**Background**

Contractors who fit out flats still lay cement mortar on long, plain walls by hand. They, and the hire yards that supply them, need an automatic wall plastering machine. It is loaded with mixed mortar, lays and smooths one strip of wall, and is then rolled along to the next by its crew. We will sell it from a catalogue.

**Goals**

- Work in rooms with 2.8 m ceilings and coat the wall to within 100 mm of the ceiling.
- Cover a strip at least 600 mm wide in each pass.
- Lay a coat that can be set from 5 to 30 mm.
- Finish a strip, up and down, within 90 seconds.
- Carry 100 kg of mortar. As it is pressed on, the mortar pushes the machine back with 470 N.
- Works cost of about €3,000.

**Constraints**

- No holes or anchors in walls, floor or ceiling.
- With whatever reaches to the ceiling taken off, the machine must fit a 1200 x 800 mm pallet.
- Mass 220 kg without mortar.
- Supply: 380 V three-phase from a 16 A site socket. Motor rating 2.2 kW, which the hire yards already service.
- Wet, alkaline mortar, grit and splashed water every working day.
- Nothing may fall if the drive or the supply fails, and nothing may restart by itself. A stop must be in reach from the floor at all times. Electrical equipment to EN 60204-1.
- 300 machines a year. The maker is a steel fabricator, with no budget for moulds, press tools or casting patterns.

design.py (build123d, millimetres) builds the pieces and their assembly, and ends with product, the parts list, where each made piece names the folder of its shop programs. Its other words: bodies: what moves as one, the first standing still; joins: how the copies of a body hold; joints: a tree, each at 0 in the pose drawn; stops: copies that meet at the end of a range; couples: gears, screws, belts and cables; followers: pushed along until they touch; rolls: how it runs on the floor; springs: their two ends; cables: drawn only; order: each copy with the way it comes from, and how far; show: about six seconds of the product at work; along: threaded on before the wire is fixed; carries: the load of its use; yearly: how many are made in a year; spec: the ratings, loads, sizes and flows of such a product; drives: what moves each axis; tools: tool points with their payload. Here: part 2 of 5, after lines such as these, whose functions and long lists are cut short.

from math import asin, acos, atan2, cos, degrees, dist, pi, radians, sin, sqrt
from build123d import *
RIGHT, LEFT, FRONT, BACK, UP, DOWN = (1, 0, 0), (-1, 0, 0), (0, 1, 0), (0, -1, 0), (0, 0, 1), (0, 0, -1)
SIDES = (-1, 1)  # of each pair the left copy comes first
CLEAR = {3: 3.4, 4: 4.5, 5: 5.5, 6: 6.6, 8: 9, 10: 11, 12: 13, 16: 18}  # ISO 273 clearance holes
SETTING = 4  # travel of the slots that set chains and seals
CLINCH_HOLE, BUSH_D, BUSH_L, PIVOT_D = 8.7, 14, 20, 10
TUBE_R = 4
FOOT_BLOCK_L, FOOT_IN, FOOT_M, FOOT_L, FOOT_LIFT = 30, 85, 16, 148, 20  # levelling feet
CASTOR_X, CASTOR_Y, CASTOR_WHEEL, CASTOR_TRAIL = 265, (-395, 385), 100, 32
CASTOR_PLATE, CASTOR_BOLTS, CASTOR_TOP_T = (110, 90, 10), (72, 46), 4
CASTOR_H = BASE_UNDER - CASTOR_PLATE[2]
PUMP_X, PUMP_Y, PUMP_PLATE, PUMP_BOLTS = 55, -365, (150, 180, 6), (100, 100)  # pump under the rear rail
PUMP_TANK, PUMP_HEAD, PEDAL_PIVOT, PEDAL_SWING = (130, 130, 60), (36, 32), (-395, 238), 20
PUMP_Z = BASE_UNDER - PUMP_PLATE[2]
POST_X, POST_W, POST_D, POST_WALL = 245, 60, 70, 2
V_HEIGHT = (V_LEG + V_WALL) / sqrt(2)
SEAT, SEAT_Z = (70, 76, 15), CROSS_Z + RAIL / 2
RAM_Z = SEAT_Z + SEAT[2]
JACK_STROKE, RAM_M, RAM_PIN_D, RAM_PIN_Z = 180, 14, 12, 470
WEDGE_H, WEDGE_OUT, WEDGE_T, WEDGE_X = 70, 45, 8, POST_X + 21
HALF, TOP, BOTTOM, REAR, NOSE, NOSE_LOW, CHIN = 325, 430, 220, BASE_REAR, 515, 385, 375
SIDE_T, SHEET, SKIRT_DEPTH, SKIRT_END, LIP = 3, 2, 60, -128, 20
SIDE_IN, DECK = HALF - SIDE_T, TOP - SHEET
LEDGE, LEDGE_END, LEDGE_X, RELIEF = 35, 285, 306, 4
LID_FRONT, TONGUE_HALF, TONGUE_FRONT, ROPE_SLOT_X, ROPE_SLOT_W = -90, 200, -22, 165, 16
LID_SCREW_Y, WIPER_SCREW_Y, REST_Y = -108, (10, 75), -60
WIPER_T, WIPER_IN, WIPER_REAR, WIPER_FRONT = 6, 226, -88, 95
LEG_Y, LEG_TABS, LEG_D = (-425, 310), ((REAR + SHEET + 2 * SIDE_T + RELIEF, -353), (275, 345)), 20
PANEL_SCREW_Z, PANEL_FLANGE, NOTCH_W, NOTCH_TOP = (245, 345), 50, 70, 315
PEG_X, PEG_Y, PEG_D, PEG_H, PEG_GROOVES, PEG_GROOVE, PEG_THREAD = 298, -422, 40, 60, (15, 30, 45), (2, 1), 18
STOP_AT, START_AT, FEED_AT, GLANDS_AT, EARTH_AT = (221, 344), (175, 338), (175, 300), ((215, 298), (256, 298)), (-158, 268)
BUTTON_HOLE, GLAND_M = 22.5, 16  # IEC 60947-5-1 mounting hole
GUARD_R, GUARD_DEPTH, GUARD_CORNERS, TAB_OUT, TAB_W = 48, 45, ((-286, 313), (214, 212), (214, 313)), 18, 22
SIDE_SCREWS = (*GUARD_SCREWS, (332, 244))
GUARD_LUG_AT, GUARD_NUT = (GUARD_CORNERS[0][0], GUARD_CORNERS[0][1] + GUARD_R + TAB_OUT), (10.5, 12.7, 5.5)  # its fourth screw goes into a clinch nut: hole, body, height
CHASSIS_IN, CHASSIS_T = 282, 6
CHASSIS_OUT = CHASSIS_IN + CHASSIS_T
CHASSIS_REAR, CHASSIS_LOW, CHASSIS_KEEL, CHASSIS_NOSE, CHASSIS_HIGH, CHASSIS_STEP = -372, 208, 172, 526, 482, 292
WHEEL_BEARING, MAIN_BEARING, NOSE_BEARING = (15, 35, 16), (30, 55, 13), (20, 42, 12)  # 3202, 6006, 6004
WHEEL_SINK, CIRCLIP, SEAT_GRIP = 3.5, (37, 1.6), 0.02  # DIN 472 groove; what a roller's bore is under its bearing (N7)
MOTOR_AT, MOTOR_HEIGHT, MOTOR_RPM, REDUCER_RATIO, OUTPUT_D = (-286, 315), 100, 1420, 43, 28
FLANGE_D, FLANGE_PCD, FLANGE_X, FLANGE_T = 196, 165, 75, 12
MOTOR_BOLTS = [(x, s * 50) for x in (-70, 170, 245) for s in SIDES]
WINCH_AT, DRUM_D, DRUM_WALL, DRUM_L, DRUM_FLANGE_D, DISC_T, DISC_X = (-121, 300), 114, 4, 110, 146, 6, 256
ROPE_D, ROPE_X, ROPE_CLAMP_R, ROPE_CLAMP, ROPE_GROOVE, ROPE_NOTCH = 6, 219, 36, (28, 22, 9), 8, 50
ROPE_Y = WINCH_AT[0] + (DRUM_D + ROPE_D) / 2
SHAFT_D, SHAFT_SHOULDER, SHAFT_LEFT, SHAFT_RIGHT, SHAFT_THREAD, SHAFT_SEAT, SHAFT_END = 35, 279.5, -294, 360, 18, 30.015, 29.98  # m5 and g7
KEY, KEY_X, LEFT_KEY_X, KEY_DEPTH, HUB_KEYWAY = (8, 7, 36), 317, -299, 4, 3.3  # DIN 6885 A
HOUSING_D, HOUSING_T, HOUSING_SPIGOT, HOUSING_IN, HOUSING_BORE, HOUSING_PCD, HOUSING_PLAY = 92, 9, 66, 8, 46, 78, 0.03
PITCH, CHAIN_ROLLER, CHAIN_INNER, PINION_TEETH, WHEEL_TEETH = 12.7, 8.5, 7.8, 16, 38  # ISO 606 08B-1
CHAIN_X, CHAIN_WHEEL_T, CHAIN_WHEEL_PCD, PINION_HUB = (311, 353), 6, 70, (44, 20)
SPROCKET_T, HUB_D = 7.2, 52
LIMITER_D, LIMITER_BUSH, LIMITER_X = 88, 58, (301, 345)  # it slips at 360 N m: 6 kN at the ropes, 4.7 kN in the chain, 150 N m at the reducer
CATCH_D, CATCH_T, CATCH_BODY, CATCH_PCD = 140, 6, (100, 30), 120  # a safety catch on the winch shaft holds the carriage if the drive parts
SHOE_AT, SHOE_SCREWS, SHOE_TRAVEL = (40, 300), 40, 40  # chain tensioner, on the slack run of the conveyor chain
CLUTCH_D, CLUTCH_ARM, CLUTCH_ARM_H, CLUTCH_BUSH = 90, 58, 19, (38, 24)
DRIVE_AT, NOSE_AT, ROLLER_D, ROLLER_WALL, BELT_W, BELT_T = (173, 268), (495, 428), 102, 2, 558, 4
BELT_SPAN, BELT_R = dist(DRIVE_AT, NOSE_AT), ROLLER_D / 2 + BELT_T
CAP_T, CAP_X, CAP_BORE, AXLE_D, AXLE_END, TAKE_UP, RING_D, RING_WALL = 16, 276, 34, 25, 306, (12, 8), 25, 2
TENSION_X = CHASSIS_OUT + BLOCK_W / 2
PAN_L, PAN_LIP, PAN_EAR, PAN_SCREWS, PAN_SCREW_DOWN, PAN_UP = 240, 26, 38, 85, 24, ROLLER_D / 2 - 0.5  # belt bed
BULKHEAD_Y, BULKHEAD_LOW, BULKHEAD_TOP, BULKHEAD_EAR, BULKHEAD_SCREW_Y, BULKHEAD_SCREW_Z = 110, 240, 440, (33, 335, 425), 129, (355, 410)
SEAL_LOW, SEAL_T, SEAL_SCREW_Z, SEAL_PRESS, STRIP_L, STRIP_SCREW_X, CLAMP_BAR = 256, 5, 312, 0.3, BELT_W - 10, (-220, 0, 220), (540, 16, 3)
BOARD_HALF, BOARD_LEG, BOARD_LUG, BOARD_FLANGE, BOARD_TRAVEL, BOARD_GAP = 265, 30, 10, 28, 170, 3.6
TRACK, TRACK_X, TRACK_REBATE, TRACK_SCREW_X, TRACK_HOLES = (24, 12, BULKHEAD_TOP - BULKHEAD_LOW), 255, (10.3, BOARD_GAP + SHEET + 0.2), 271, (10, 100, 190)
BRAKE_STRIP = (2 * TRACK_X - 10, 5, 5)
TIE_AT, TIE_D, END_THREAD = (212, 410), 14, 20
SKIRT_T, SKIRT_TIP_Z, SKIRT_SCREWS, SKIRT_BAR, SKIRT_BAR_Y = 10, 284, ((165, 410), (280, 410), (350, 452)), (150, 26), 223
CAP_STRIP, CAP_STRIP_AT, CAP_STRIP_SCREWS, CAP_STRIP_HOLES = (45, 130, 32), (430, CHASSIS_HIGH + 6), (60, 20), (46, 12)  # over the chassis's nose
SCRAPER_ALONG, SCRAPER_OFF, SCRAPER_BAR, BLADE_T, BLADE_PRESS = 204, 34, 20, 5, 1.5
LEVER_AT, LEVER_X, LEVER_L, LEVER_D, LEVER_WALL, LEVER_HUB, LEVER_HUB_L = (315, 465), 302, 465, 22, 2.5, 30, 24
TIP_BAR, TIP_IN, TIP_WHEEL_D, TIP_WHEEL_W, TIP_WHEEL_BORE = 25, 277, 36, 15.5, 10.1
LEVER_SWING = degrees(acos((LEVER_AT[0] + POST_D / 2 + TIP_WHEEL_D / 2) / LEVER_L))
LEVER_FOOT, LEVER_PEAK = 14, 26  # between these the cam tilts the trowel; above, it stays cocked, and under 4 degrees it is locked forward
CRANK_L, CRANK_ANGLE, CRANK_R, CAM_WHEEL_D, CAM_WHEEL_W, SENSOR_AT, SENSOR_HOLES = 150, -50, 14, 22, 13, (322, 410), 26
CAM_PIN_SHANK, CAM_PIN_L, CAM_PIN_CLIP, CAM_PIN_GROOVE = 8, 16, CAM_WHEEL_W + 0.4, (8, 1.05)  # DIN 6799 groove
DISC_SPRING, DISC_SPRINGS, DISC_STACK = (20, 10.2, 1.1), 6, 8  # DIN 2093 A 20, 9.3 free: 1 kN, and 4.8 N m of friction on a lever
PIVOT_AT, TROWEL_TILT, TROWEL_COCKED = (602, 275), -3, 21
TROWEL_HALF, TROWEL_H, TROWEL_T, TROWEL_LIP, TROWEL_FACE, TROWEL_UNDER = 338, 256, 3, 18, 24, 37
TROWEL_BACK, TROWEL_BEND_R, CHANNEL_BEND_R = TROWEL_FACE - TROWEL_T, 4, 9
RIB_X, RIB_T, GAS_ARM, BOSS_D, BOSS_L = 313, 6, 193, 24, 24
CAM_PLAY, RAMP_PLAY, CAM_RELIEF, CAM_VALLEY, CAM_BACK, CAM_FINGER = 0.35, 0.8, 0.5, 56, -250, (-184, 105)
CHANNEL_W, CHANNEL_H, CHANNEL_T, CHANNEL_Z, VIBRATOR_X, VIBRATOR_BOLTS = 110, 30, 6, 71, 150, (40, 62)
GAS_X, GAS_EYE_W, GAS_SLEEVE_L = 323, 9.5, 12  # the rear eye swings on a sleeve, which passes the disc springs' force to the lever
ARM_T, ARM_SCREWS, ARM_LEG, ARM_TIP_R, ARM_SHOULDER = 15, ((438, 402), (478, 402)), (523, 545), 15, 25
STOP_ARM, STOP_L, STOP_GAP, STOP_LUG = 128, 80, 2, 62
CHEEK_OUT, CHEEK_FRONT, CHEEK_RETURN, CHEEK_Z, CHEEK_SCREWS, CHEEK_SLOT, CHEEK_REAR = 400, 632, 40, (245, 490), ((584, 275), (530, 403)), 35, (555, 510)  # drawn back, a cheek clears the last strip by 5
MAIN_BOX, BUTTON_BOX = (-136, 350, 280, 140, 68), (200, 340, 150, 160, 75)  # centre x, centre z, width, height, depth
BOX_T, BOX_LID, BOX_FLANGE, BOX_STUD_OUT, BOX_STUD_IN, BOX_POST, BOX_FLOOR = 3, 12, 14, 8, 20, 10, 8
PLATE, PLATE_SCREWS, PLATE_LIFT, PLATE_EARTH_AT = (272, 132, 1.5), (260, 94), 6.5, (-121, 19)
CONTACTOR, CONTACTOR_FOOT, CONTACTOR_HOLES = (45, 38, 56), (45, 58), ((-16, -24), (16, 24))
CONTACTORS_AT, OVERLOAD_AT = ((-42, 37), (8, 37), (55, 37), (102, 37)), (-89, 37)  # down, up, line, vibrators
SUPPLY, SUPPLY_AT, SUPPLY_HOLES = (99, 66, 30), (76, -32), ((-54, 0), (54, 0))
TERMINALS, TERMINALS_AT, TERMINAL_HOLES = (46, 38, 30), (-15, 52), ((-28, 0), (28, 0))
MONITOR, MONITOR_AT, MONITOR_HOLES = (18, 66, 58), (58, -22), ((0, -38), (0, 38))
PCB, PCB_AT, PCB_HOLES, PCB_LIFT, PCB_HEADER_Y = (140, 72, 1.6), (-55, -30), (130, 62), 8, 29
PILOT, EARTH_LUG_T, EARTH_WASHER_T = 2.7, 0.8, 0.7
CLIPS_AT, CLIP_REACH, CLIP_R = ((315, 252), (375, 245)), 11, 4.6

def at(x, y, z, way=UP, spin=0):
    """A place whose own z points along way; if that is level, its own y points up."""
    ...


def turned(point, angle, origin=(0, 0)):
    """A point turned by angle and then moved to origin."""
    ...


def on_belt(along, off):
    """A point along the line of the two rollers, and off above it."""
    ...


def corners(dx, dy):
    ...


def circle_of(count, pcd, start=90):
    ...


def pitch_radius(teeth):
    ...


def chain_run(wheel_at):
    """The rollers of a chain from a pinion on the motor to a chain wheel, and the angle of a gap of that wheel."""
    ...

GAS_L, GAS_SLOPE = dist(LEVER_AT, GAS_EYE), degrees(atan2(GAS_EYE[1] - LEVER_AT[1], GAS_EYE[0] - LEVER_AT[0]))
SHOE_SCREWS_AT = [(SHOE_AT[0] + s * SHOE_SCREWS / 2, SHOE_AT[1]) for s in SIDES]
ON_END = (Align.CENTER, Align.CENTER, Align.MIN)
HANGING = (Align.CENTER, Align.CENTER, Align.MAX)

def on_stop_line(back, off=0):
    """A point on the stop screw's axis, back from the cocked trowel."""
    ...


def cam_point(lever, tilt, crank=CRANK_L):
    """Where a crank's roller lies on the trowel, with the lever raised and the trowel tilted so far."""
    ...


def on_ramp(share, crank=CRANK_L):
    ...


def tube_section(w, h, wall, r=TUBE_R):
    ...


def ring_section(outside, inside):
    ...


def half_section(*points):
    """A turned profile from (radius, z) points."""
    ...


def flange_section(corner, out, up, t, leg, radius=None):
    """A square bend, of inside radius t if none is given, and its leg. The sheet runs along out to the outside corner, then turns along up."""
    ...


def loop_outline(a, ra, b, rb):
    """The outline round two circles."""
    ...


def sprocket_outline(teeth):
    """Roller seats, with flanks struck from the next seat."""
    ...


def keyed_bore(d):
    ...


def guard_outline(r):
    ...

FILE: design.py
def make_roller_cap():
    r, seat, depth = ROLLER_D / 2 - ROLLER_WALL - 0.1, (NOSE_BEARING[1] - SEAT_GRIP) / 2, NOSE_BEARING[2]
    with BuildPart() as cap:
        revolve(half_section((CAP_BORE / 2, -CAP_T), (r - 1, -CAP_T), (r, 1 - CAP_T), (r, 0), (seat + 0.5, 0), (seat, -0.5), (seat, -depth), (CAP_BORE / 2, -depth)), Axis.Z)
    return cap.part


def make_nose_axle():
    r, journal, shoulder = AXLE_D / 2, NOSE_BEARING[0] / 2 - 0.005, CAP_X - NOSE_BEARING[2]
    end = [(journal - 1, AXLE_END), (journal, AXLE_END - 1), (journal, shoulder), (r, shoulder)]
    with BuildPart() as axle:
        revolve(half_section((0, -AXLE_END), *[(x, -z) for x, z in end], *end[::-1], (0, AXLE_END)), Axis.Z)
        with Locations(*[at(0, 0, s * TENSION_X, RIGHT) for s in SIDES]):
            Hole(8 / 2)
    return axle.part


def make_axle_ring():
    with BuildPart() as ring:
        extrude(ring_section(RING_D, RING_D - 2 * RING_WALL), CHASSIS_IN - CAP_X - 1)
    return ring.part


def make_belt_bed():
    t = SIDE_T
    with BuildPart() as bed:
        Box(2 * CHASSIS_IN - 4 * t, PAN_L - 4 * t, t, align=HANGING)
        for s in SIDES:
            extrude(flange_section((0, s * PAN_L / 2, 0), (0, s, 0), DOWN, t, PAN_LIP), CHASSIS_IN - 4 * t, both=True)
            extrude(flange_section((s * CHASSIS_IN, 0, 0), (s, 0, 0), DOWN, t, PAN_EAR), PAN_L / 2 - 4 * t, both=True)
        with Locations(*[at(0, s * PAN_SCREWS, -PAN_SCREW_DOWN, RIGHT) for s in SIDES]):
            Hole(CLINCH_HOLE / 2)
    return bed.part


def make_bulkhead():
    t, (ear, low, high) = SIDE_T, BULKHEAD_EAR
    with BuildPart() as bulkhead:
        with BuildSketch(Plane.XZ):
            with Locations((0, BULKHEAD_LOW)):
                Rectangle(2 * CHASSIS_IN - 4 * t, BULKHEAD_TOP - BULKHEAD_LOW, align=(Align.CENTER, Align.MIN))
            with Locations(*[(x, SEAL_SCREW_Z) for x in STRIP_SCREW_X]):
                Circle(6 / 2, mode=Mode.SUBTRACT)
            with Locations(*[(s * TRACK_SCREW_X, BULKHEAD_LOW + up) for s in SIDES for up in TRACK_HOLES]):
                Circle(CLEAR[5] / 2, mode=Mode.SUBTRACT)
        extrude(amount=-t)
        for s in SIDES:
            extrude(flange_section((s * CHASSIS_IN, 0, (low + high) / 2), (s, 0, 0), FRONT, t, ear), (high - low) / 2, both=True)
        with Locations(*[at(0, BULKHEAD_SCREW_Y - BULKHEAD_Y, z, RIGHT) for z in BULKHEAD_SCREW_Z]):
            Hole(CLINCH_HOLE / 2)
    return bulkhead.part


def make_hopper_board():
    t, top, foot = SHEET, BULKHEAD_TOP + SHEET, BULKHEAD_LOW - BOARD_TRAVEL - BOARD_LUG
    with BuildPart() as board:
        with BuildSketch(Plane.XZ):
            with Locations((0, foot)):  # legs keep it in the whole length of its tracks, and their lugs stop it
                Rectangle(2 * BOARD_HALF, top - 2 * t - foot, align=(Align.CENTER, Align.MIN))
                Rectangle(2 * (BOARD_HALF + BOARD_LUG), BOARD_LUG, align=(Align.CENTER, Align.MIN))
                RectangleRounded(2 * (BOARD_HALF - BOARD_LEG), 2 * (BULKHEAD_LOW - foot), BOARD_LEG, mode=Mode.SUBTRACT)
        extrude(amount=-t)
        extrude(flange_section((0, 0, top), UP, FRONT, t, BOARD_FLANGE), BOARD_HALF, both=True)
    return board.part


def make_board_track():
    with BuildPart() as track:
        Box(*TRACK, align=Align.MIN)
        Box(*TRACK_REBATE, TRACK[2], align=Align.MIN, mode=Mode.SUBTRACT)
        with Locations(*[at(TRACK_SCREW_X - TRACK_X, 0, up, BACK) for up in TRACK_HOLES]):
            Hole(CLEAR[5] / 2)
    return track.part


def make_board_brake_strip():
    """Sponge that is squeezed between bulkhead and hopper board: it seals and holds the board where it is put."""
    with BuildPart() as strip:
        Box(*BRAKE_STRIP, align=ON_END)
    return strip.part


def holed_strip(length, height, thickness, holes_up):
    with BuildPart() as strip:
        with BuildSketch():
            Rectangle(length, height, align=(Align.CENTER, Align.MIN))
            with Locations(*[(x, holes_up) for x in STRIP_SCREW_X]):
                Circle(CLEAR[6] / 2, mode=Mode.SUBTRACT)
        extrude(amount=thickness)
    return strip.part


def make_rear_seal():
    """Pressed between the chassis plates, from below the roller's middle up to the bulkhead's ears."""
    return holed_strip(2 * (CHASSIS_IN + SEAL_PRESS), BULKHEAD_EAR[1] - SEAL_LOW, SEAL_T, SEAL_SCREW_Z - SEAL_LOW)


def make_scraper_blade():
    return holed_strip(STRIP_L, SCRAPER_OFF + BLADE_PRESS + SCRAPER_BAR / 2, BLADE_T, SCRAPER_BAR / 2)


def make_clamp_bar():
    return holed_strip(*CLAMP_BAR, CLAMP_BAR[1] / 2)


def make_scraper_bar():
    with BuildPart() as bar:
        Box(SCRAPER_BAR, SCRAPER_BAR, 2 * CHASSIS_IN)
        with Locations(at(0, 0, CHASSIS_IN), at(0, 0, -CHASSIS_IN, DOWN)):
            Hole(8 / 2, END_THREAD)
        with Locations(*[at(0, 0, x, RIGHT) for x in STRIP_SCREW_X]):
            Hole(6 / 2)
    return bar.part


def make_tie_rod():
    with BuildPart() as rod:
        Cylinder(TIE_D / 2, 2 * CHASSIS_IN)
        with Locations(at(0, 0, CHASSIS_IN), at(0, 0, -CHASSIS_IN, DOWN)):
            Hole(8 / 2, END_THREAD)
    return rod.part


def make_belt_skirt():
    """Presses on the belt's edge from the nose back round the drive roller to the rear seal."""
    seal, ear, step, front = BULKHEAD_Y + SIDE_T + SEAL_T, BULKHEAD_Y + BULKHEAD_EAR[0], BULKHEAD_EAR[1], on_belt(BELT_SPAN, BELT_R)[0]
    with BuildPart() as skirt:
        with BuildSketch(Plane.YZ):
            Polygon((seal, SKIRT_TIP_Z), (DRIVE_AT[0], SKIRT_TIP_Z), (front, NOSE_AT[1]), (front, CHASSIS_HIGH + 3), (CHASSIS_STEP, CHASSIS_HIGH + 3), (CHASSIS_STEP, DECK),
                    (ear, DECK), (ear, step), (seal, step), align=None)
            add(loop_outline(DRIVE_AT, BELT_R - SEAL_PRESS, NOSE_AT, BELT_R - SEAL_PRESS), mode=Mode.SUBTRACT)
            for d, places in ((CLEAR[6] + 1, SKIRT_SCREWS), (TIE_D + 0.5, (TIE_AT,)), (20, (LEVER_AT,))):
                with Locations(*places):
                    SlotCenterToCenter(SETTING, d, rotation=90, mode=Mode.SUBTRACT)
        extrude(amount=SKIRT_T / 2, both=True)
    return skirt.part


def make_skirt_bar():
    with BuildPart() as bar:
        with BuildSketch(Plane.YZ):
            with Locations((SKIRT_BAR_Y, TIE_AT[1])):
                RectangleRounded(*SKIRT_BAR, 3)
            for d, places in ((CLEAR[6], SKIRT_SCREWS[:2]), (TIE_D + 1, (TIE_AT,))):
                with Locations(*places):
                    Circle(d / 2, mode=Mode.SUBTRACT)
        extrude(amount=SHEET / 2, both=True)
    return bar.part


def make_cap_strip():
    """Keeps mortar off the belt's edge and its tensioner; x = 0 on the chassis plate."""
    t, (width, length, leg), (apart, down) = SHEET, CAP_STRIP, CAP_STRIP_SCREWS
    with BuildPart() as strip:
        with Locations((-t, 0, 0)):
            Box(width - 2 * t, length, t, align=(Align.MAX, Align.CENTER, Align.MAX))
        extrude(flange_section((t, 0, 0), RIGHT, DOWN, t, leg), length / 2, both=True)
        with Locations(*[at(0, s * apart / 2, -down, RIGHT) for s in SIDES]):
            Hole(CLEAR[6] / 2)
        with Locations((-CAP_STRIP_HOLES[1], 0)), GridLocations(0, CAP_STRIP_HOLES[0], 1, 3):
            Hole(CLEAR[6] / 2)
    return strip.part


# ---------------------------------------------------------------- covers

def side_plate(drive_side):
    """As for the right side: the outer face at x = 0, the flanges toward -x."""
    t, rear, step = SIDE_T, REAR + SHEET, TOP - SKIRT_DEPTH - 0.5
    ledge_start, under = SKIRT_END + 1, BOTTOM + 2 * SIDE_T
    with BuildPart() as plate:
        with BuildSketch(Plane.YZ):
            Polygon((rear + 2 * t, BOTTOM), (CHIN, BOTTOM), (NOSE, NOSE_LOW), (NOSE, TOP), (LEDGE_END + RELIEF, TOP), (LEDGE_END + RELIEF, DECK - 2 * t),
                    (ledge_start, DECK - 2 * t), (ledge_start, step), (rear + 2 * t, step), align=None)
            for start, end in LEG_TABS:
                with Locations(((start + end) / 2, BOTTOM)):
                    Rectangle(end - start + 2 * RELIEF, 2 * (under - BOTTOM), mode=Mode.SUBTRACT)
            for d, places in ((CLEAR[8], SIDE_SCREWS), (CLEAR[PIVOT_D], ARM_SCREWS)):
                with Locations(*places):
                    Circle(d / 2, mode=Mode.SUBTRACT)
            if drive_side:  # the chain guard's back, with its openings
                add(guard_outline(GUARD_R))
                with Locations((GUARD_LUG_AT[0], GUARD_LUG_AT[1] - TAB_OUT / 2)):
                    SlotCenterToCenter(TAB_OUT, TAB_W, rotation=90)
                for d, places in ((HUB_D + 6, (MOTOR_AT,)), (LIMITER_D + 6, (WINCH_AT,)), (CLUTCH_D + 6, (DRIVE_AT,)), (CLINCH_HOLE, SHOE_SCREWS_AT), (GUARD_NUT[0], (GUARD_LUG_AT,))):
                    with Locations(*places):
                        Circle(d / 2, mode=Mode.SUBTRACT)
        extrude(amount=-t)
        extrude(flange_section((0, (ledge_start + LEDGE_END) / 2, DECK), UP, LEFT, t, LEDGE), (LEDGE_END - ledge_start) / 2, both=True)
        extrude(flange_section((0, rear, (under + RELIEF + step) / 2), BACK, LEFT, t, LEDGE - 2), (step - under - RELIEF) / 2, both=True)
        for start, end in LEG_TABS:
            extrude(flange_section((0, (start + end) / 2, BOTTOM), DOWN, LEFT, t, LEDGE - 2), (end - start) / 2, both=True)
        with Locations(*[(LEDGE_X - HALF, y, DECK) for y in (LID_SCREW_Y, REST_Y, *WIPER_SCREW_Y)], *[at(LEDGE_X - HALF, rear, z, BACK) for z in PANEL_SCREW_Z]):
            Hole(CLINCH_HOLE / 2, t)
        with Locations(*[at(LEDGE_X - HALF, y, BOTTOM, DOWN) for y in LEG_Y]):
            Hole(CLEAR[6] / 2, t)
    return plate.part


def make_right_side_plate():
    return side_plate(True)


def make_left_side_plate():
    with BuildPart() as plate:
        add(side_plate(False))
        mirror(about=Plane.YZ, mode=Mode.REPLACE)
    return plate.part


def make_lid():
    t = SHEET
    edge, rear = HALF - 2 * t, REAR + t
    half = [(edge, rear), (edge, LID_FRONT), (TONGUE_HALF, LID_FRONT), (TONGUE_HALF, TONGUE_FRONT - 2 * t)]
    with BuildPart() as lid:
        with BuildSketch():
            Polygon(*half, *[(-x, y) for x, y in half[::-1]], align=None)
            with Locations(*[(s * TONGUE_HALF, ROPE_Y) for s in SIDES]):
                SlotCenterToCenter(2 * (TONGUE_HALF - ROPE_SLOT_X), ROPE_SLOT_W, mode=Mode.SUBTRACT)
            with Locations(*[(s * x, y) for s in SIDES for x, y in ((PEG_X, PEG_Y), (LEDGE_X, LID_SCREW_Y))]):
                Circle(CLEAR[6] / 2 + 0.5, mode=Mode.SUBTRACT)
        extrude(amount=-t)
        for s in SIDES:
            extrude(flange_section((s * HALF, (rear + t + SKIRT_END) / 2, 0), (s, 0, 0), DOWN, t, SKIRT_DEPTH), (SKIRT_END - rear - t) / 2, both=True)
        extrude(flange_section((0, REAR - t, 0), BACK, DOWN, t, LIP), edge - t, both=True)
        extrude(flange_section((0, TONGUE_FRONT, 0), FRONT, DOWN, t, LIP), TONGUE_HALF, both=True)
        with BuildSketch(Plane.YZ.offset(HALF)):
            with Locations((GUARD_LUG_AT[0], GUARD_LUG_AT[1] - TOP - TAB_OUT / 2)):
                SlotCenterToCenter(TAB_OUT, TAB_W + 2, rotation=90)  # round the lug for the chain guard
        extrude(amount=-t, mode=Mode.SUBTRACT)
    return lid.part


def box_studs(box):
    x, z, w, h, _ = box
    return [(x + u, z + v) for u, v in corners(w + 2 * BOX_STUD_OUT, h - 2 * BOX_STUD_IN)]


def make_rear_panel():
    t = SHEET
    with BuildPart() as panel:
        with BuildSketch(Plane.XZ):
            with Locations((0, BOTTOM)):
                Rectangle(2 * SIDE_IN, DECK - 2 * t - BOTTOM, align=(Align.CENTER, Align.MIN))
            with Locations((PUMP_X, BOTTOM)):
                RectangleRounded(NOTCH_W, 2 * (NOTCH_TOP - BOTTOM), 4, mode=Mode.SUBTRACT)
            for d, places in ((BUTTON_HOLE, (STOP_AT, START_AT, FEED_AT)), (GLAND_M + 0.5, GLANDS_AT), (4, box_studs(MAIN_BOX) + box_studs(BUTTON_BOX)),
                              (CLEAR[6], (EARTH_AT, *[(s * LEDGE_X, z) for s in SIDES for z in PANEL_SCREW_Z]))):
                with Locations(*places):
                    Circle(d / 2, mode=Mode.SUBTRACT)
        extrude(amount=-t)
        extrude(flange_section((0, 0, DECK), UP, FRONT, t, PANEL_FLANGE), SIDE_IN - t, both=True)
        with Locations(*[(s * PEG_X, PEG_Y - REAR, DECK) for s in SIDES]):
            Hole(6 / 2, t)
    return panel.part


def make_peg():
    width, depth = PEG_GROOVE
    with BuildPart() as peg:
        Cylinder(PEG_D / 2, PEG_H, align=ON_END)
        fillet(peg.edges().sort_by(Axis.Z)[-1], 4)
        with BuildSketch(*[Plane.XY.offset(z) for z in PEG_GROOVES]):
            Circle(PEG_D)
            Circle(PEG_D / 2 - depth, mode=Mode.SUBTRACT)
        extrude(amount=width / 2, both=True, mode=Mode.SUBTRACT)
        Hole(6 / 2, PEG_THREAD)
    return peg.part


def make_post_wiper():
    """Open toward the middle, where the rungs pass."""
    face, toe = POST_D / 2 + 0.5, V_HEIGHT + 1
    with BuildPart() as wiper:
        with BuildSketch() as outline:
            Polygon((WIPER_IN, WIPER_REAR), (SIDE_IN - 2, WIPER_REAR), (SIDE_IN - 2, WIPER_FRONT), (WIPER_IN, WIPER_FRONT), align=None)
            fillet(outline.vertices(), 10)
            Polygon((0, -face), (POST_X - toe, -face), (POST_X, -face - toe), (POST_X + toe, -face), (POST_X + POST_W / 2 + 0.5, -face), (POST_X + POST_W / 2 + 0.5, face), (0, face),
                    align=None, mode=Mode.SUBTRACT)
            with Locations((WEDGE_X, -face)):
                Rectangle(WEDGE_T + 2, WEDGE_OUT - 8, mode=Mode.SUBTRACT)  # the trip wedge's foot enters here
            with Locations(*[(LEDGE_X, y) for y in (REST_Y, *WIPER_SCREW_Y)]):
                Circle(CLEAR[6] / 2, mode=Mode.SUBTRACT)
        extrude(amount=WIPER_T / 2, both=True)
    return wiper.part


def make_guard_face():
    with BuildPart() as face:
        with BuildSketch(Plane.YZ):
            add(guard_outline(GUARD_R))
        extrude(amount=SHEET, dir=RIGHT)
    return face.part


def make_guard_rim():
    with BuildPart() as rim:
        with BuildSketch(Plane.YZ):
            add(guard_outline(GUARD_R))
            add(guard_outline(GUARD_R - SHEET), mode=Mode.SUBTRACT)
        extrude(amount=GUARD_DEPTH, dir=RIGHT)
    return rim.part


def make_guard_tab():
    with BuildPart() as tab:
        with BuildSketch():
            Circle(TAB_W / 2)
            Rectangle(TAB_OUT, TAB_W, align=(Align.MAX, Align.CENTER))
            Circle(CLEAR[8] / 2, mode=Mode.SUBTRACT)
        extrude(amount=SHEET)
    return tab.part


# ---------------------------------------------------------------- levers and trowel

def make_lever_hub():
    with BuildPart() as hub:
        Box(LEVER_HUB, LEVER_HUB, LEVER_HUB_L)
        Hole(BUSH_D / 2)
    return hub.part


def make_lever_tube():
    with BuildPart() as tube:
        extrude(ring_section(LEVER_D, LEVER_D - 2 * LEVER_WALL), LEVER_L - LEVER_HUB / 2 - TIP_BAR / 2)
    return tube.part


def make_lever_tip():
    with BuildPart() as tip:
        Box(TIP_BAR, TIP_BAR, LEVER_X + LEVER_HUB_L / 2 - TIP_IN, align=ON_END)
        Hole(8 / 2, END_THREAD)
    return tip.part


def make_lever_crank():
    """About the lever's pivot; its notch sits on a corner of the hub."""
    h, eye = LEVER_HUB / 2, turned((CRANK_L, 0), CRANK_ANGLE)
    with BuildPart() as crank:
        with BuildSketch(Plane.YZ):
            Polygon((-5, -h), turned((CRANK_L, -CRANK_R), CRANK_ANGLE), turned((CRANK_L, CRANK_R), CRANK_ANGLE), (h, 5), (h, -h), align=None)
            with Locations(eye):
                Circle(CRANK_R)
                Circle(CAM_PIN_SHANK / 2 + 0.1, mode=Mode.SUBTRACT)
        extrude(amount=RIB_T / 2, both=True)
    return crank.part


def make_cam_pin():
    """z = 0 on the crank's outer face; the shank's end is bevelled for its weld."""
    r, shank, (groove_d, groove_w) = PIVOT_D / 2, CAM_PIN_SHANK / 2, CAM_PIN_GROOVE
    with BuildPart() as pin:
        revolve(half_section((0, -RIB_T), (shank - 1.5, -RIB_T), (shank, 1.5 - RIB_T), (shank, 0), (r, 0), (r, CAM_PIN_CLIP), (groove_d / 2, CAM_PIN_CLIP), (groove_d / 2, CAM_PIN_CLIP + groove_w),
                             (r, CAM_PIN_CLIP + groove_w), (r, CAM_PIN_L - 0.3), (r - 0.3, CAM_PIN_L), (0, CAM_PIN_L)), Axis.Z)
    return pin.part


def plain_roller(d, w):
    r, bore = d / 2, TIP_WHEEL_BORE / 2
    with BuildPart() as roller:
        revolve(half_section((bore, 0), (r, 0), (r, w - 1), (r - 1, w), (bore, w)), Axis.Z)
    return roller.part


def make_lever_roller():
    return plain_roller(TIP_WHEEL_D, TIP_WHEEL_W)


def make_cam_roller():
    return plain_roller(CAM_WHEEL_D, CAM_WHEEL_W)


def make_trowel_plate():
    """Like the ribs: about the trowel's pivot, with the face upright."""
    t, top = TROWEL_T, TROWEL_H - TROWEL_UNDER
    with BuildPart() as plate:
        with Locations((0, TROWEL_FACE - t / 2, TROWEL_H / 2 - TROWEL_UNDER)):
            Box(2 * TROWEL_HALF, t, TROWEL_H - 2 * (t + TROWEL_BEND_R))
        for z, way in ((top, UP), (-TROWEL_UNDER, DOWN)):
            extrude(flange_section((0, TROWEL_FACE, z), way, BACK, t, TROWEL_LIP, TROWEL_BEND_R), TROWEL_HALF, both=True)
    return plate.part


def make_trowel_channel():
    t, half = CHANNEL_T, RIB_X - RIB_T / 2
    with BuildPart() as channel:
        Box(2 * half, CHANNEL_W - 2 * (t + CHANNEL_BEND_R), t, align=HANGING)
        for s in SIDES:
            extrude(flange_section((0, s * CHANNEL_W / 2, 0), (0, s, 0), DOWN, t, CHANNEL_H, CHANNEL_BEND_R), half, both=True)
        with Locations(*[(s * VIBRATOR_X, 0) for s in SIDES]), Locations(*corners(*VIBRATOR_BOLTS)):
            Hole(6 / 2)
    return channel.part


def trowel_rib(locks):
    """Its tail is the cam: the crank's roller leaves a pocket, climbs the ramp and runs out on the seat. Pocket and seat are struck from the lever's pivot."""
    crank, relief = CRANK_L - CAM_PLAY, 0 if locks else CAM_RELIEF
    pocket = [cam_point(lever, TROWEL_TILT, crank) for lever in (-1, 0, LEVER_FOOT)]
    ramp = [on_ramp(share, crank) for share in (0, 0.6, 1.2)]
    seat = [cam_point(lever, TROWEL_COCKED, crank) for lever in (LEVER_PEAK + 1, LEVER_SWING, LEVER_SWING + 6)]
    peak, end, top, back = on_ramp(1), cam_point(LEVER_SWING + 4, TROWEL_COCKED), GAS_ARM + 16, -16
    finger = [(-130, CAM_VALLEY), CAM_FINGER, (CAM_FINGER[0], peak[1] + 11), (peak[0], peak[1] + 11)] if locks else [pocket[1], pocket[2], peak]
    with BuildPart() as rib:
        with BuildSketch(Plane.YZ) as outline:
            Polygon((TROWEL_BACK, -26), (TROWEL_BACK, top), (back, top), (back, 90), (-50, CAM_VALLEY), *finger, end, (end[0], end[1] - 36),
                    (CAM_BACK, 92), (CAM_BACK, 40), (CAM_BACK + 26, 16), (-120, 16), (back, -26), align=None)
            fillet([v for v in outline.vertices() if v.X < TROWEL_BACK - 1], 4)
            for points, play in ((pocket, CAM_PLAY), (ramp, RAMP_PLAY), (seat, CAM_PLAY)):
                with BuildLine(mode=Mode.PRIVATE) as way:
                    ThreePointArc(*points)
                SlotArc(way.edge(), CAM_WHEEL_D + 2 * (play + relief), mode=Mode.SUBTRACT)
            tips = [(peak[0] - CAM_WHEEL_D / 2, peak[1] - CAM_WHEEL_D / 2), *[(ramp[0][0] + CAM_WHEEL_D / 2, ramp[0][1] + CAM_WHEEL_D)] * locks]
            fillet([outline.vertices().sort_by_distance(corner)[0] for corner in tips], 4)
            Circle(BOSS_D / 2 + 0.1, mode=Mode.SUBTRACT)
            with Locations((0, GAS_ARM)):
                Circle(8 / 2, mode=Mode.SUBTRACT)
        extrude(amount=RIB_T / 2, both=True)
    return rib.part


def make_locking_rib():
    """On the left. A finger closes its cam to a slot: the falling lever drives the trowel forward and locks it against the mortar"""
    return trowel_rib(True)


def make_trowel_rib():
    """On the right. Its cam stands back a little, so that the two levers never work against each other."""
    return trowel_rib(False)


def make_pivot_boss():
    with BuildPart() as boss:
        extrude(ring_section(BOSS_D, BUSH_D), BOSS_L / 2, both=True)
        chamfer(boss.edges().group_by(Axis.Z)[-1], 0.5)
    return boss.part


def make_trowel_arm():
    (y0, z0), (py, pz) = ARM_SCREWS[0], PIVOT_AT
    lobe = on_stop_line(STOP_LUG, 10)
    with BuildPart() as arm:
        with BuildSketch(Plane.YZ):
            Polygon((y0, lobe[1]), lobe, on_stop_line(STOP_LUG, -14), (ARM_LEG[0], pz - ARM_TIP_R), (py, pz - ARM_TIP_R), (py, pz + ARM_TIP_R), (ARM_LEG[1] + 12, pz + ARM_TIP_R),
                    (ARM_LEG[1], pz + ARM_TIP_R + 12), (ARM_LEG[1], z0), (ARM_LEG[1] - 12, 2 * z0 - lobe[1]), (y0, 2 * z0 - lobe[1]), align=None)
            with Locations(ARM_SCREWS[0]):
                Circle(z0 - lobe[1])
            with Locations(PIVOT_AT):
                Circle(ARM_TIP_R)
            for d, places in ((PIVOT_D, ARM_SCREWS), (8, (PIVOT_AT,)), (6, CHEEK_SCREWS)):
                with Locations(*places):
                    Circle(d / 2, mode=Mode.SUBTRACT)
        extrude(amount=ARM_T / 2, both=True)
        with Locations(at(0, *on_stop_line(STOP_LUG), (0, *turned((-1, 0), TROWEL_COCKED)))):
            Hole(8 / 2, 36)
    return arm.part


def make_right_cheek():
    """The dam at the trowel's end. Its slots let it follow the coat's thickness."""
    t, r, (low, high), (rear_low, rear_high) = TROWEL_T, TROWEL_BEND_R, CHEEK_Z, CHEEK_REAR
    width, front = CHEEK_OUT - HALF - ARM_T, CHEEK_FRONT - t - r
    (low_tab, low_z), (high_tab, high_z) = [(y - CHEEK_SLOT - 8, z) for y, z in CHEEK_SCREWS]
    with BuildPart() as cheek:
        with BuildSketch(Plane.YZ) as outline:
            Polygon((front, low), (front, high), (rear_high, high), (rear_high, high_z + 35), (high_tab, high_z + 12), (high_tab, high_z - 10), (ARM_LEG[1], high_z - 10),
                    (rear_low, 350), (rear_low, low_z + 25), (low_tab, low_z + 10), (low_tab, low), align=None)
            fillet([v for v in outline.vertices() if v.X < front - 1], 6)
            with Locations(*[(y - CHEEK_SLOT / 2, z) for y, z in CHEEK_SCREWS]):
                SlotCenterToCenter(CHEEK_SLOT, CLEAR[6], mode=Mode.SUBTRACT)
        extrude(amount=t, dir=RIGHT)
        extrude(flange_section((0, CHEEK_FRONT, (low + high) / 2), FRONT, RIGHT, t, width - t - r, r), (high - low) / 2, both=True)
        extrude(flange_section((width, CHEEK_FRONT, (low + high) / 2), RIGHT, BACK, t, CHEEK_RETURN, r), (high - low) / 2, both=True)
    return cheek.part


def make_left_cheek():
    with BuildPart() as cheek:
        add(make_right_cheek())
        mirror(about=Plane.YZ, mode=Mode.REPLACE)
    return cheek.part


# ---------------------------------------------------------------- electrics

def screws_of(*devices):
    return [(x + u, y + v) for places, holes in devices for x, y in places for u, v in holes]


DEVICE_SCREWS = screws_of(((*CONTACTORS_AT, OVERLOAD_AT), CONTACTOR_HOLES), ((SUPPLY_AT,), SUPPLY_HOLES))
BUTTON_BOX_SCREWS = screws_of(((TERMINALS_AT,), TERMINAL_HOLES), ((MONITOR_AT,), MONITOR_HOLES))
PCB_SCREWS = screws_of(((PCB_AT,), corners(*PCB_HOLES)))


def make_mounting_plate():
    with BuildPart() as plate:
        with BuildSketch():
            Rectangle(*PLATE[:2])
            with Locations(*corners(*PLATE[:2])):
                RectangleRounded(2 * BOX_POST, 2 * BOX_POST, 2, mode=Mode.SUBTRACT)
            for d, places in ((PILOT, DEVICE_SCREWS), (4.2, PCB_SCREWS), (4, corners(*PLATE_SCREWS)), (6, (PLATE_EARTH_AT,))):
                with Locations(*places):
                    Circle(d / 2, mode=Mode.SUBTRACT)
        extrude(amount=PLATE[2])
    return plate.part


def make_relay_board():
    with BuildPart() as board:
        Box(*PCB, align=ON_END)
        with Locations(*corners(*PCB_HOLES)):
            Hole(3.2 / 2)
    return board.part


# ---------------------------------------------------------------- standard parts

HEX = {4: (7, 2.8, 3.2), 5: (8, 3.5, 4.7), 6: (10, 4, 5.2), 8: (13, 5.3, 6.8), 10: (16, 6.4, 8.4), 12: (18, 7.5, 10.8), 16: (24, 10, 14.8)}  # across flats, head, nut
BUTTON_HEAD = {4: (7.6, 2.2, 2.5), 5: (9.5, 2.75, 3), 6: (10.5, 3.3, 4), 8: (14, 4.4, 5)}  # across, high, key
CAP_HEAD = {4: (7, 4, 3), 6: (10, 6, 5), 8: (13, 8, 6)}
WASHER = {6: (6.4, 12, 1.6), 10: (10.5, 20, 2)}


def hexagon(flats, z=0):
    with BuildSketch(Plane.XY.offset(z)) as outline:
        RegularPolygon(flats / 2, 6, major_radius=False)
    return outline.sketch


def rounds(*steps, bore=0):
    """A turned part from (diameter, from, to) steps."""
    with BuildPart() as part:
        for d, low, high in steps:
            with Locations((0, 0, low)):
                Cylinder(d / 2, high - low, align=ON_END)
        if bore:
            Hole(bore / 2)
    return part.part


def hex_bolt(d, length):
    with BuildPart() as bolt:
        extrude(hexagon(HEX[d][0]), HEX[d][1])
        Cylinder(d / 2, length, align=HANGING)
    return bolt.part


def button_screw(d, length):
    across, high, key = BUTTON_HEAD[d]
    with BuildPart() as screw:
        revolve(half_section((0, -length), (d / 2, -length), (d / 2, 0), (across / 2, 0), (across / 2, 0.2 * high), (0.42 * across, 0.6 * high), (0.26 * across, high), (0, high)), Axis.Z)
        extrude(hexagon(key, high), -0.6 * high, mode=Mode.SUBTRACT)
    return screw.part


def cap_screw(d, length):
    across, high, key = CAP_HEAD[d]
    with BuildPart() as screw:
        add(rounds((d, -length, 0), (across, 0, high)))
        extrude(hexagon(key, high), -0.6 * high, mode=Mode.SUBTRACT)
    return screw.part


def set_screw(d, length):
    with BuildPart() as screw:
        Cylinder(d / 2, length, align=HANGING)
        extrude(hexagon(d / 2), -0.6 * d, mode=Mode.SUBTRACT)
    return screw.part


def shoulder_screw(shoulder, thread=13):
    """ISO 7379, 10 x M8; z = 0 at the shoulder's seat."""
    with BuildPart() as screw:
        add(rounds((8, -thread, 0), (PIVOT_D - 0.04, 0, shoulder), (16, shoulder, shoulder + 7)))
        extrude(hexagon(5, shoulder + 7), -4, mode=Mode.SUBTRACT)
    return screw.part


def nut(d, high=None, flats=None, collar=0):
    flats, high = flats or HEX[d][0], high or HEX[d][2]
    with BuildPart() as part:
        extrude(hexagon(flats), high)
        if collar:
            Cylinder(0.45 * flats, high + collar, align=ON_END)
        Hole(d / 2)
    return part.part


def washer(d, across=None):
    return rounds((across or WASHER[d][1], 0, WASHER[d][2]), bore=WASHER[d][0])


def inner_ring(size):
    return rounds((size[0] + 0.32 * (size[1] - size[0]), 0, size[2]), bore=size[0])


def outer_ring(size):
    return rounds((size[1], 0, size[2]), bore=size[0] + 0.32 * (size[1] - size[0]) + 0.1)


def open_ring(outside, inside, t, gap):
    """A circlip or E-clip, open toward +y."""
    with BuildPart() as ring:
        extrude(ring_section(outside, inside), t)
        Box(gap, outside, 4, align=(Align.CENTER, Align.MIN, Align.CENTER), mode=Mode.SUBTRACT)
    return ring.part


def make_earth_lug():
    with BuildPart() as lug:
        Cylinder(6, EARTH_LUG_T, align=ON_END)
        Box(18, 5, EARTH_LUG_T, align=(Align.MIN, Align.CENTER, Align.MIN))
        with Locations(at(9, 0, 2.5, RIGHT)):
            Cylinder(2.5, 10, align=ON_END)
        Hole(WASHER[6][0] / 2)
    return lug.part


def make_lip_seal():
    """It is pushed onto the trowel's top lip; with the trowel cocked, its tongue takes the mortar off the belt."""
    edge, top, under = TROWEL_FACE - TROWEL_LIP, TROWEL_H - TROWEL_UNDER, TROWEL_H - TROWEL_UNDER - TROWEL_T
    with BuildPart() as seal:
        with BuildSketch(Plane.YZ):
            Polygon((edge + 8, top + 1.5), (edge - 2, top + 1.5), (edge - 7, under - 3), (edge - 6, under - 3.7), (edge - 1, under - 1.5), (edge + 8, under - 1.5),
                    (edge + 8, under + 0.2), (edge, under), (edge, top), (edge + 8, top - 0.2), align=None)
        extrude(amount=STRIP_L / 2, both=True)
    return seal.part


def make_cable_clip():
    """z = 0 on the plate; the cable runs along x."""
    with BuildPart() as clip:
        with Locations((0, 3, 0)):
            Box(10, 16, 1.6, align=ON_END)
        with Locations(at(0, CLIP_REACH, CLIP_R, RIGHT)):
            Cylinder(CLIP_R, 10)
            Hole(3.6)
        Hole(CLEAR[4] / 2)
    return clip.part


def make_key():
    with BuildPart() as key:
        with BuildSketch(Plane.YZ):
            SlotOverall(KEY[2], KEY[0], rotation=90)
        extrude(amount=KEY[1])
    return key.part


def tube_plug(w, h, wall):
    with BuildPart() as plug:
        with BuildSketch():
            RectangleRounded(w, h, TUBE_R)
        extrude(amount=3)
        extrude(tube_section(w - 2 * wall + 0.08, h - 2 * wall + 0.08, 0.9, TUBE_R - wall + 0.04), -12)
    return plug.part


def make_castor_top():
    with BuildPart() as top:
        with BuildSketch():
            RectangleRounded(CASTOR_BOLTS[0] + 22, CASTOR_BOLTS[1] + 22, 8)
            with Locations(*corners(*CASTOR_BOLTS)):
                Circle(CLEAR[8] / 2, mode=Mode.SUBTRACT)
        extrude(amount=-CASTOR_TOP_T)
        Cylinder(30, 14, align=HANGING)
        add(rounds((12.2, -14, -6), (22, -6, 0)), mode=Mode.SUBTRACT)
    return top.part


def make_castor_fork():
    axle = (-CASTOR_TRAIL, CASTOR_WHEEL / 2 - CASTOR_H)
    with BuildPart() as fork:
        with BuildSketch(Plane.YZ):
            Polygon((20, -18), (-34, -18), (axle[0] - 13, axle[1]), (axle[0] + 11, axle[1] - 7), align=None)
            with Locations(axle):
                Circle(13)
        extrude(amount=21, both=True)
        with Locations((0, 0, -22)):
            Box(36, 200, 200, align=HANGING, mode=Mode.SUBTRACT)
        add(rounds((60, -20, -14.1), (12, -15, -5.9), (20, -5.9, -2)))
        with BuildSketch(Plane.YZ):  # brake pedal
            Polygon((-25, -18), (-60, -18), (-86, -30), (-85, -33), (-59, -21), (-25, -21), align=None)
        extrude(amount=15, both=True)
        with Locations(at(0, *axle, RIGHT)):
            Cylinder(5, 50)
    return fork.part


def make_castor_wheel():
    r = CASTOR_WHEEL / 2
    with BuildPart() as wheel:
        half = [(5.05, 17.8), (12, 17.8), (14, 7), (r - 16, 7), (r - 14, 16), (r, 16)]
        revolve(half_section(*[(x, -z) for x, z in half], *half[::-1]), Axis.Z)
        fillet([e for e in wheel.edges().filter_by(GeomType.CIRCLE) if e.radius > r - 1], 7)
    return wheel.part


def make_levelling_foot():
    with BuildPart() as foot:
        add(rounds((40, 0, 8), (FOOT_M, 8, FOOT_L)))
        extrude(hexagon(19, 8), 10)
    return foot.part

def make_pump_body():
    pivot = (PEDAL_PIVOT[0] - PUMP_Y, PEDAL_PIVOT[1] - PUMP_Z)
    with BuildPart() as pump:
        with Locations((0, 15, 0)):
            Box(*PUMP_TANK, align=HANGING)
        fillet(pump.edges().filter_by(Axis.Z), 8)
        with Locations((0, 15)), Locations(*corners(*PUMP_BOLTS)):
            Hole(8 / 2, 14)
        with BuildSketch():
            with Locations((0, pivot[0])):
                RectangleRounded(*PUMP_HEAD, 5)
        extrude(amount=pivot[1] + 12)
        with Locations(at(0, *pivot, RIGHT)):
            Box(60, 44, 10.4, mode=Mode.SUBTRACT)
            Hole(4.05)
        with Locations(at(PUMP_TANK[0] / 2, -25, -30, RIGHT)):
            Cylinder(14, 22, align=ON_END)  # release valve
        with Locations((PUMP_TANK[0] / 2 + 18, -25, -30)):  # its lever reaches out under the rear rail
            Box(8, 105, 8, align=(Align.CENTER, Align.MAX, Align.CENTER))
            with Locations((4, -105, 4)):
                Box(20, 30, 4, align=HANGING)
    return pump.part


def make_pump_pedal():
    with BuildPart() as pedal:
        with BuildSketch(Plane.YZ):
            Polygon((0, 10), (-75, 44), (-125, 44), (-125, 34), (-75, 22), (0, -10), align=None)
            Circle(10)
        extrude(amount=5, both=True)
        with Locations(Plane.YZ):
            Cylinder(4, PUMP_HEAD[0])
        with BuildSketch(Plane.XY.offset(44)):
            with Locations((0, -103)):
                RectangleRounded(120, 66, 8)
        extrude(amount=4)
    return pedal.part


def make_ram_barrel():
    with BuildPart() as barrel:
        add(rounds((RAM_M, -SEAT[2], 0), (40, 0, JACK_STROKE + 56)))
        extrude(hexagon(10, -SEAT[2]), -28)  # the port, with a seat for the hose's banjo
        add(rounds((32, 16, JACK_STROKE + 36), (20.1, 16, JACK_STROKE + 56)), mode=Mode.SUBTRACT)
    return barrel.part


def make_ram_rod():
    eye = RAM_PIN_Z - RAM_Z
    with BuildPart() as rod:
        add(rounds((31.9, 16, 36), (20, 36, eye)))
        with Locations(at(0, 0, eye, RIGHT)):
            Cylinder(14, 30)
            Hole(RAM_PIN_D / 2 + 0.05)
    return rod.part


def make_motor_stator():
    """Frame 100, with its cooling ribs, terminal box and foot; z runs along the shaft."""
    with BuildPart() as stator:
        add(rounds((168, -175, 60), (FLANGE_D, 60, FLANGE_X)))
        with Locations((0, 0, -55)), PolarLocations(84, 24):
            Box(12, 3, 220)
        with Locations((105, 0, -50)):
            Box(54, 80, 90)
        with Locations((0, 18 - MOTOR_HEIGHT, MOTOR_BOLTS[0][0])):
            Box(130, 36, 70)
        add(rounds((98.6, -130, 20), (28.1, -175, 75)), mode=Mode.SUBTRACT)
        with Locations(*[at(y, -MOTOR_HEIGHT, x, BACK) for x, y in MOTOR_BOLTS[:2]]):
            Hole(5, 18)
        with Locations((0, 0, FLANGE_X)), Locations(*circle_of(4, FLANGE_PCD, 45)):
            Hole(8 / 2, 15)
    return stator.part


def make_motor_rotor():
    with BuildPart() as rotor:
        add(rounds((OUTPUT_D, -240, 115), (98, -129.8, 19.8)))
        with Locations((OUTPUT_D / 2, 0, 97)):
            Box(6, KEY[0], 32)
    return rotor.part


def make_motor_brake():
    with BuildPart() as brake:
        Cylinder(90, 88, align=HANGING)
        fillet(brake.edges().sort_by(Axis.Z)[0], 15)
        add(rounds((28.1, -70, 0)), mode=Mode.SUBTRACT)
    return brake.part


def make_reducer_case():
    with BuildPart() as case:
        revolve(half_section((0, FLANGE_X), (FLANGE_D / 2, FLANGE_X), (FLANGE_D / 2, FLANGE_X + FLANGE_T), (72, FLANGE_X + FLANGE_T), (72, 160), (50, 190), (50, 270), (0, 270)), Axis.Z)
        with Locations((0, 0, FLANGE_X)), Locations(*circle_of(4, FLANGE_PCD, 45)):
            Hole(CLEAR[8] / 2, FLANGE_T)
        with Locations((0, -MOTOR_HEIGHT, 207)):
            Box(130, 22, 110, align=(Align.CENTER, Align.MIN, Align.CENTER))
            Box(50, 60, 110, align=(Align.CENTER, Align.MIN, Align.CENTER))
        add(rounds((45.1, 75, 121), (101, 99.8, 142), (40.1, 121, 270)), mode=Mode.SUBTRACT)
        with Locations(*[at(y, -MOTOR_HEIGHT, x, BACK) for x, y in MOTOR_BOLTS[2:]]):
            Hole(5, 18)
    return case.part


def make_reducer_input():
    with BuildPart() as sleeve:
        add(rounds((45, 78, 116), (100, 100, 120.5)))
        extrude(keyed_bore(OUTPUT_D), 116, mode=Mode.SUBTRACT)
    return sleeve.part


def make_reducer_output():
    with BuildPart() as output:
        add(rounds((100, 121, 141.8), (40, 141, 274), (OUTPUT_D, 274, SHAFT_RIGHT - 2)))
        with Locations((OUTPUT_D / 2, 0, 323)):
            Box(6, KEY[0], 66)
    return output.part


def make_pinion():
    d, length = PINION_HUB
    with BuildPart() as pinion:
        extrude(sprocket_outline(PINION_TEETH), SPROCKET_T / 2, both=True)
        Cylinder(d / 2, length, align=HANGING)
        extrude(keyed_bore(OUTPUT_D), length, both=True, mode=Mode.SUBTRACT)
        with Locations(at(0, d / 2, -13, FRONT)):
            Hole(3, d / 2 - 5)
    return pinion.part


def make_torque_limiter():
    """Hub and flange, linings, pressure ring, disc springs and nut; z is measured from the middle of the machine."""
    (start, end), inner, outer = LIMITER_X, CHAIN_X[0] - SPROCKET_T / 2, CHAIN_X[0] + SPROCKET_T / 2
    with BuildPart() as limiter:
        add(rounds((37, SHAFT_SHOULDER + MAIN_BEARING[2], start), (LIMITER_D, start, inner), (LIMITER_BUSH, inner, end), (LIMITER_D, outer, outer + 10),
                   (LIMITER_D - 6, outer + 10, outer + 17), (LIMITER_D - 14, outer + 17, end - 2)))
        extrude(keyed_bore(MAIN_BEARING[0]), end, mode=Mode.SUBTRACT)
    return limiter.part


def make_limiter_sprocket():
    with BuildPart() as sprocket:
        extrude(sprocket_outline(WHEEL_TEETH), SPROCKET_T / 2, both=True)
        Hole(LIMITER_BUSH / 2 + 0.05)
    return sprocket.part


def make_catch_housing():
    """z = 0 on the chassis plate."""
    d, length = CATCH_BODY
    with BuildPart() as housing:
        add(rounds((HOUSING_SPIGOT, -HOUSING_IN, 0), (CATCH_D, 0, CATCH_T), (d, CATCH_T, length), bore=HOUSING_BORE + 0.1))
        add(rounds((d - 14, CATCH_T + 1.9, length - 3.9)), mode=Mode.SUBTRACT)
        with Locations(*circle_of(4, CATCH_PCD, 45)):
            Hole(CLEAR[8] / 2)
    return housing.part


def make_catch_hub():
    d, length = CATCH_BODY
    with BuildPart() as hub:
        add(rounds((HOUSING_BORE, SHAFT_SHOULDER - CHASSIS_OUT, length), (d - 16, CATCH_T + 2, length - 4)))
        extrude(keyed_bore(MAIN_BEARING[0]), length, both=True, mode=Mode.SUBTRACT)
    return hub.part


def make_chain_tensioner():
    """A shoe on a slotted bracket; z = 0 on the side plate."""
    half, run = SHOE_SCREWS / 2 + 12, GUARD_CORNERS[0][1] + pitch_radius(PINION_TEETH) + 5.8 - SHOE_AT[1]
    with BuildPart() as tensioner:
        with BuildSketch():
            Polygon((-half, -10), (half, -10), (half, run + 6), (-half, run + 6), align=None)
            with Locations(*[(s * SHOE_SCREWS / 2, SHOE_TRAVEL / 2) for s in SIDES]):
                SlotCenterToCenter(SHOE_TRAVEL, CLEAR[6], rotation=90, mode=Mode.SUBTRACT)
        extrude(amount=3)
        with BuildSketch():
            with BuildLine():
                ThreePointArc((-half, run + 4), (0, run), (half, run + 4))
                Polyline((half, run + 4), (half, run + 6), (-half, run + 6), (-half, run + 4))
            make_face()
        extrude(amount=CHAIN_X[1] - HALF + 10)
    return tensioner.part


def chain(wheel_at):
    small, large = pitch_radius(PINION_TEETH), pitch_radius(WHEEL_TEETH)
    with BuildPart() as links:
        with BuildSketch(*[Plane.YZ.offset(s * (CHAIN_INNER / 2 + 1.5)) for s in SIDES]):
            add(loop_outline(MOTOR_AT, small + 5.5, wheel_at, large + 5.5))
            add(loop_outline(MOTOR_AT, small - 5.5, wheel_at, large - 5.5), mode=Mode.SUBTRACT)
        extrude(amount=1.5, both=True)
        with BuildSketch(Plane.YZ):
            with Locations(*chain_run(wheel_at)[0]):
                Circle(CHAIN_ROLLER / 2)
        extrude(amount=CHAIN_INNER / 2, both=True)
    return links.part


def make_belt():
    with BuildPart() as belt:
        with BuildSketch(Plane.YZ):
            add(loop_outline(DRIVE_AT, BELT_R, NOSE_AT, BELT_R))
            add(loop_outline(DRIVE_AT, ROLLER_D / 2, NOSE_AT, ROLLER_D / 2), mode=Mode.SUBTRACT)
        extrude(amount=BELT_W / 2, both=True)
    return belt.part


def make_clutch_field():
    """z = 0 on the chassis plate, where its torque arm is screwed."""
    with BuildPart() as field:
        add(rounds((CLUTCH_D, 13.5, 31.7), bore=45.1))
        with Locations((-CLUTCH_ARM, 0, 0)):
            Cylinder(7, CLUTCH_ARM_H, align=ON_END)
            with Locations((0, 0, 13.5)):
                Box(16, 14, CLUTCH_ARM_H - 13.5, align=(Align.MIN, Align.CENTER, Align.MIN))
            Hole(CLEAR[6] / 2)
    return field.part


def make_clutch_rotor():
    with BuildPart() as rotor:
        add(rounds((37, 4.5, 10), (45, 10, 32), (CLUTCH_D, 32, 47)))
        extrude(keyed_bore(MAIN_BEARING[0]), 47, mode=Mode.SUBTRACT)
    return rotor.part


ARMATURE_FACE = CHAIN_X[1] - CHAIN_WHEEL_T / 2 - CHASSIS_OUT


def make_clutch_armature():
    with BuildPart() as armature:
        add(rounds((CLUTCH_D, 47.2, ARMATURE_FACE), (HUB_D, ARMATURE_FACE, SHAFT_RIGHT - CHASSIS_OUT - 0.3), bore=CLUTCH_BUSH[0]))
        with Locations((0, 0, ARMATURE_FACE)), Locations(*circle_of(4, CHAIN_WHEEL_PCD)):
            Hole(3, 12)
    return armature.part


def make_rope_clamp():
    with BuildPart() as clamp:
        Box(*ROPE_CLAMP, align=ON_END)
        Hole(CLEAR[6] / 2)
        with Locations((ROPE_GROOVE, 0, 0)):
            Box(ROPE_D + 1, ROPE_CLAMP[1], ROPE_D - 1, align=ON_END, mode=Mode.SUBTRACT)
    return clamp.part


def make_gas_spring():
    with BuildPart() as spring:
        add(rounds((9, 8, 28), (18, 28, 175), (8, 175, GAS_L - 8)))
        for z, pin in ((0, BUSH_D), (GAS_L, PIVOT_D)):
            with Locations(at(0, 0, z, RIGHT)):
                Cylinder(pin / 2 + 4.5, GAS_EYE_W)
                Hole(pin / 2 + 0.05, 10)
    return spring.part


def make_disc_springs():
    """Stacked in series."""
    (outside, inside, t), step = DISC_SPRING, DISC_STACK / DISC_SPRINGS
    with BuildPart() as stack:
        for k in range(DISC_SPRINGS):
            low, high = (outside / 2, inside / 2) if k % 2 == 0 else (inside / 2, outside / 2)
            revolve(half_section((low, k * step), (high, (k + 1) * step - t - 0.1), (high, min((k + 1) * step + 0.02, DISC_STACK)), (low, k * step + t + 0.1)), Axis.Z)
    return stack.part


def make_vibrator():
    with BuildPart() as vibrator:
        with BuildSketch():
            RectangleRounded(VIBRATOR_BOLTS[0] + 22, VIBRATOR_BOLTS[1] + 16, 6)
            with Locations(*corners(*VIBRATOR_BOLTS)):
                Circle(CLEAR[6] / 2, mode=Mode.SUBTRACT)
        extrude(amount=8)
        with Locations(at(0, 0, 30, RIGHT)):
            Cylinder(25, 145)
        fillet([e for e in vibrator.edges() if abs(e.center().X) > 70], 8)
    return vibrator.part
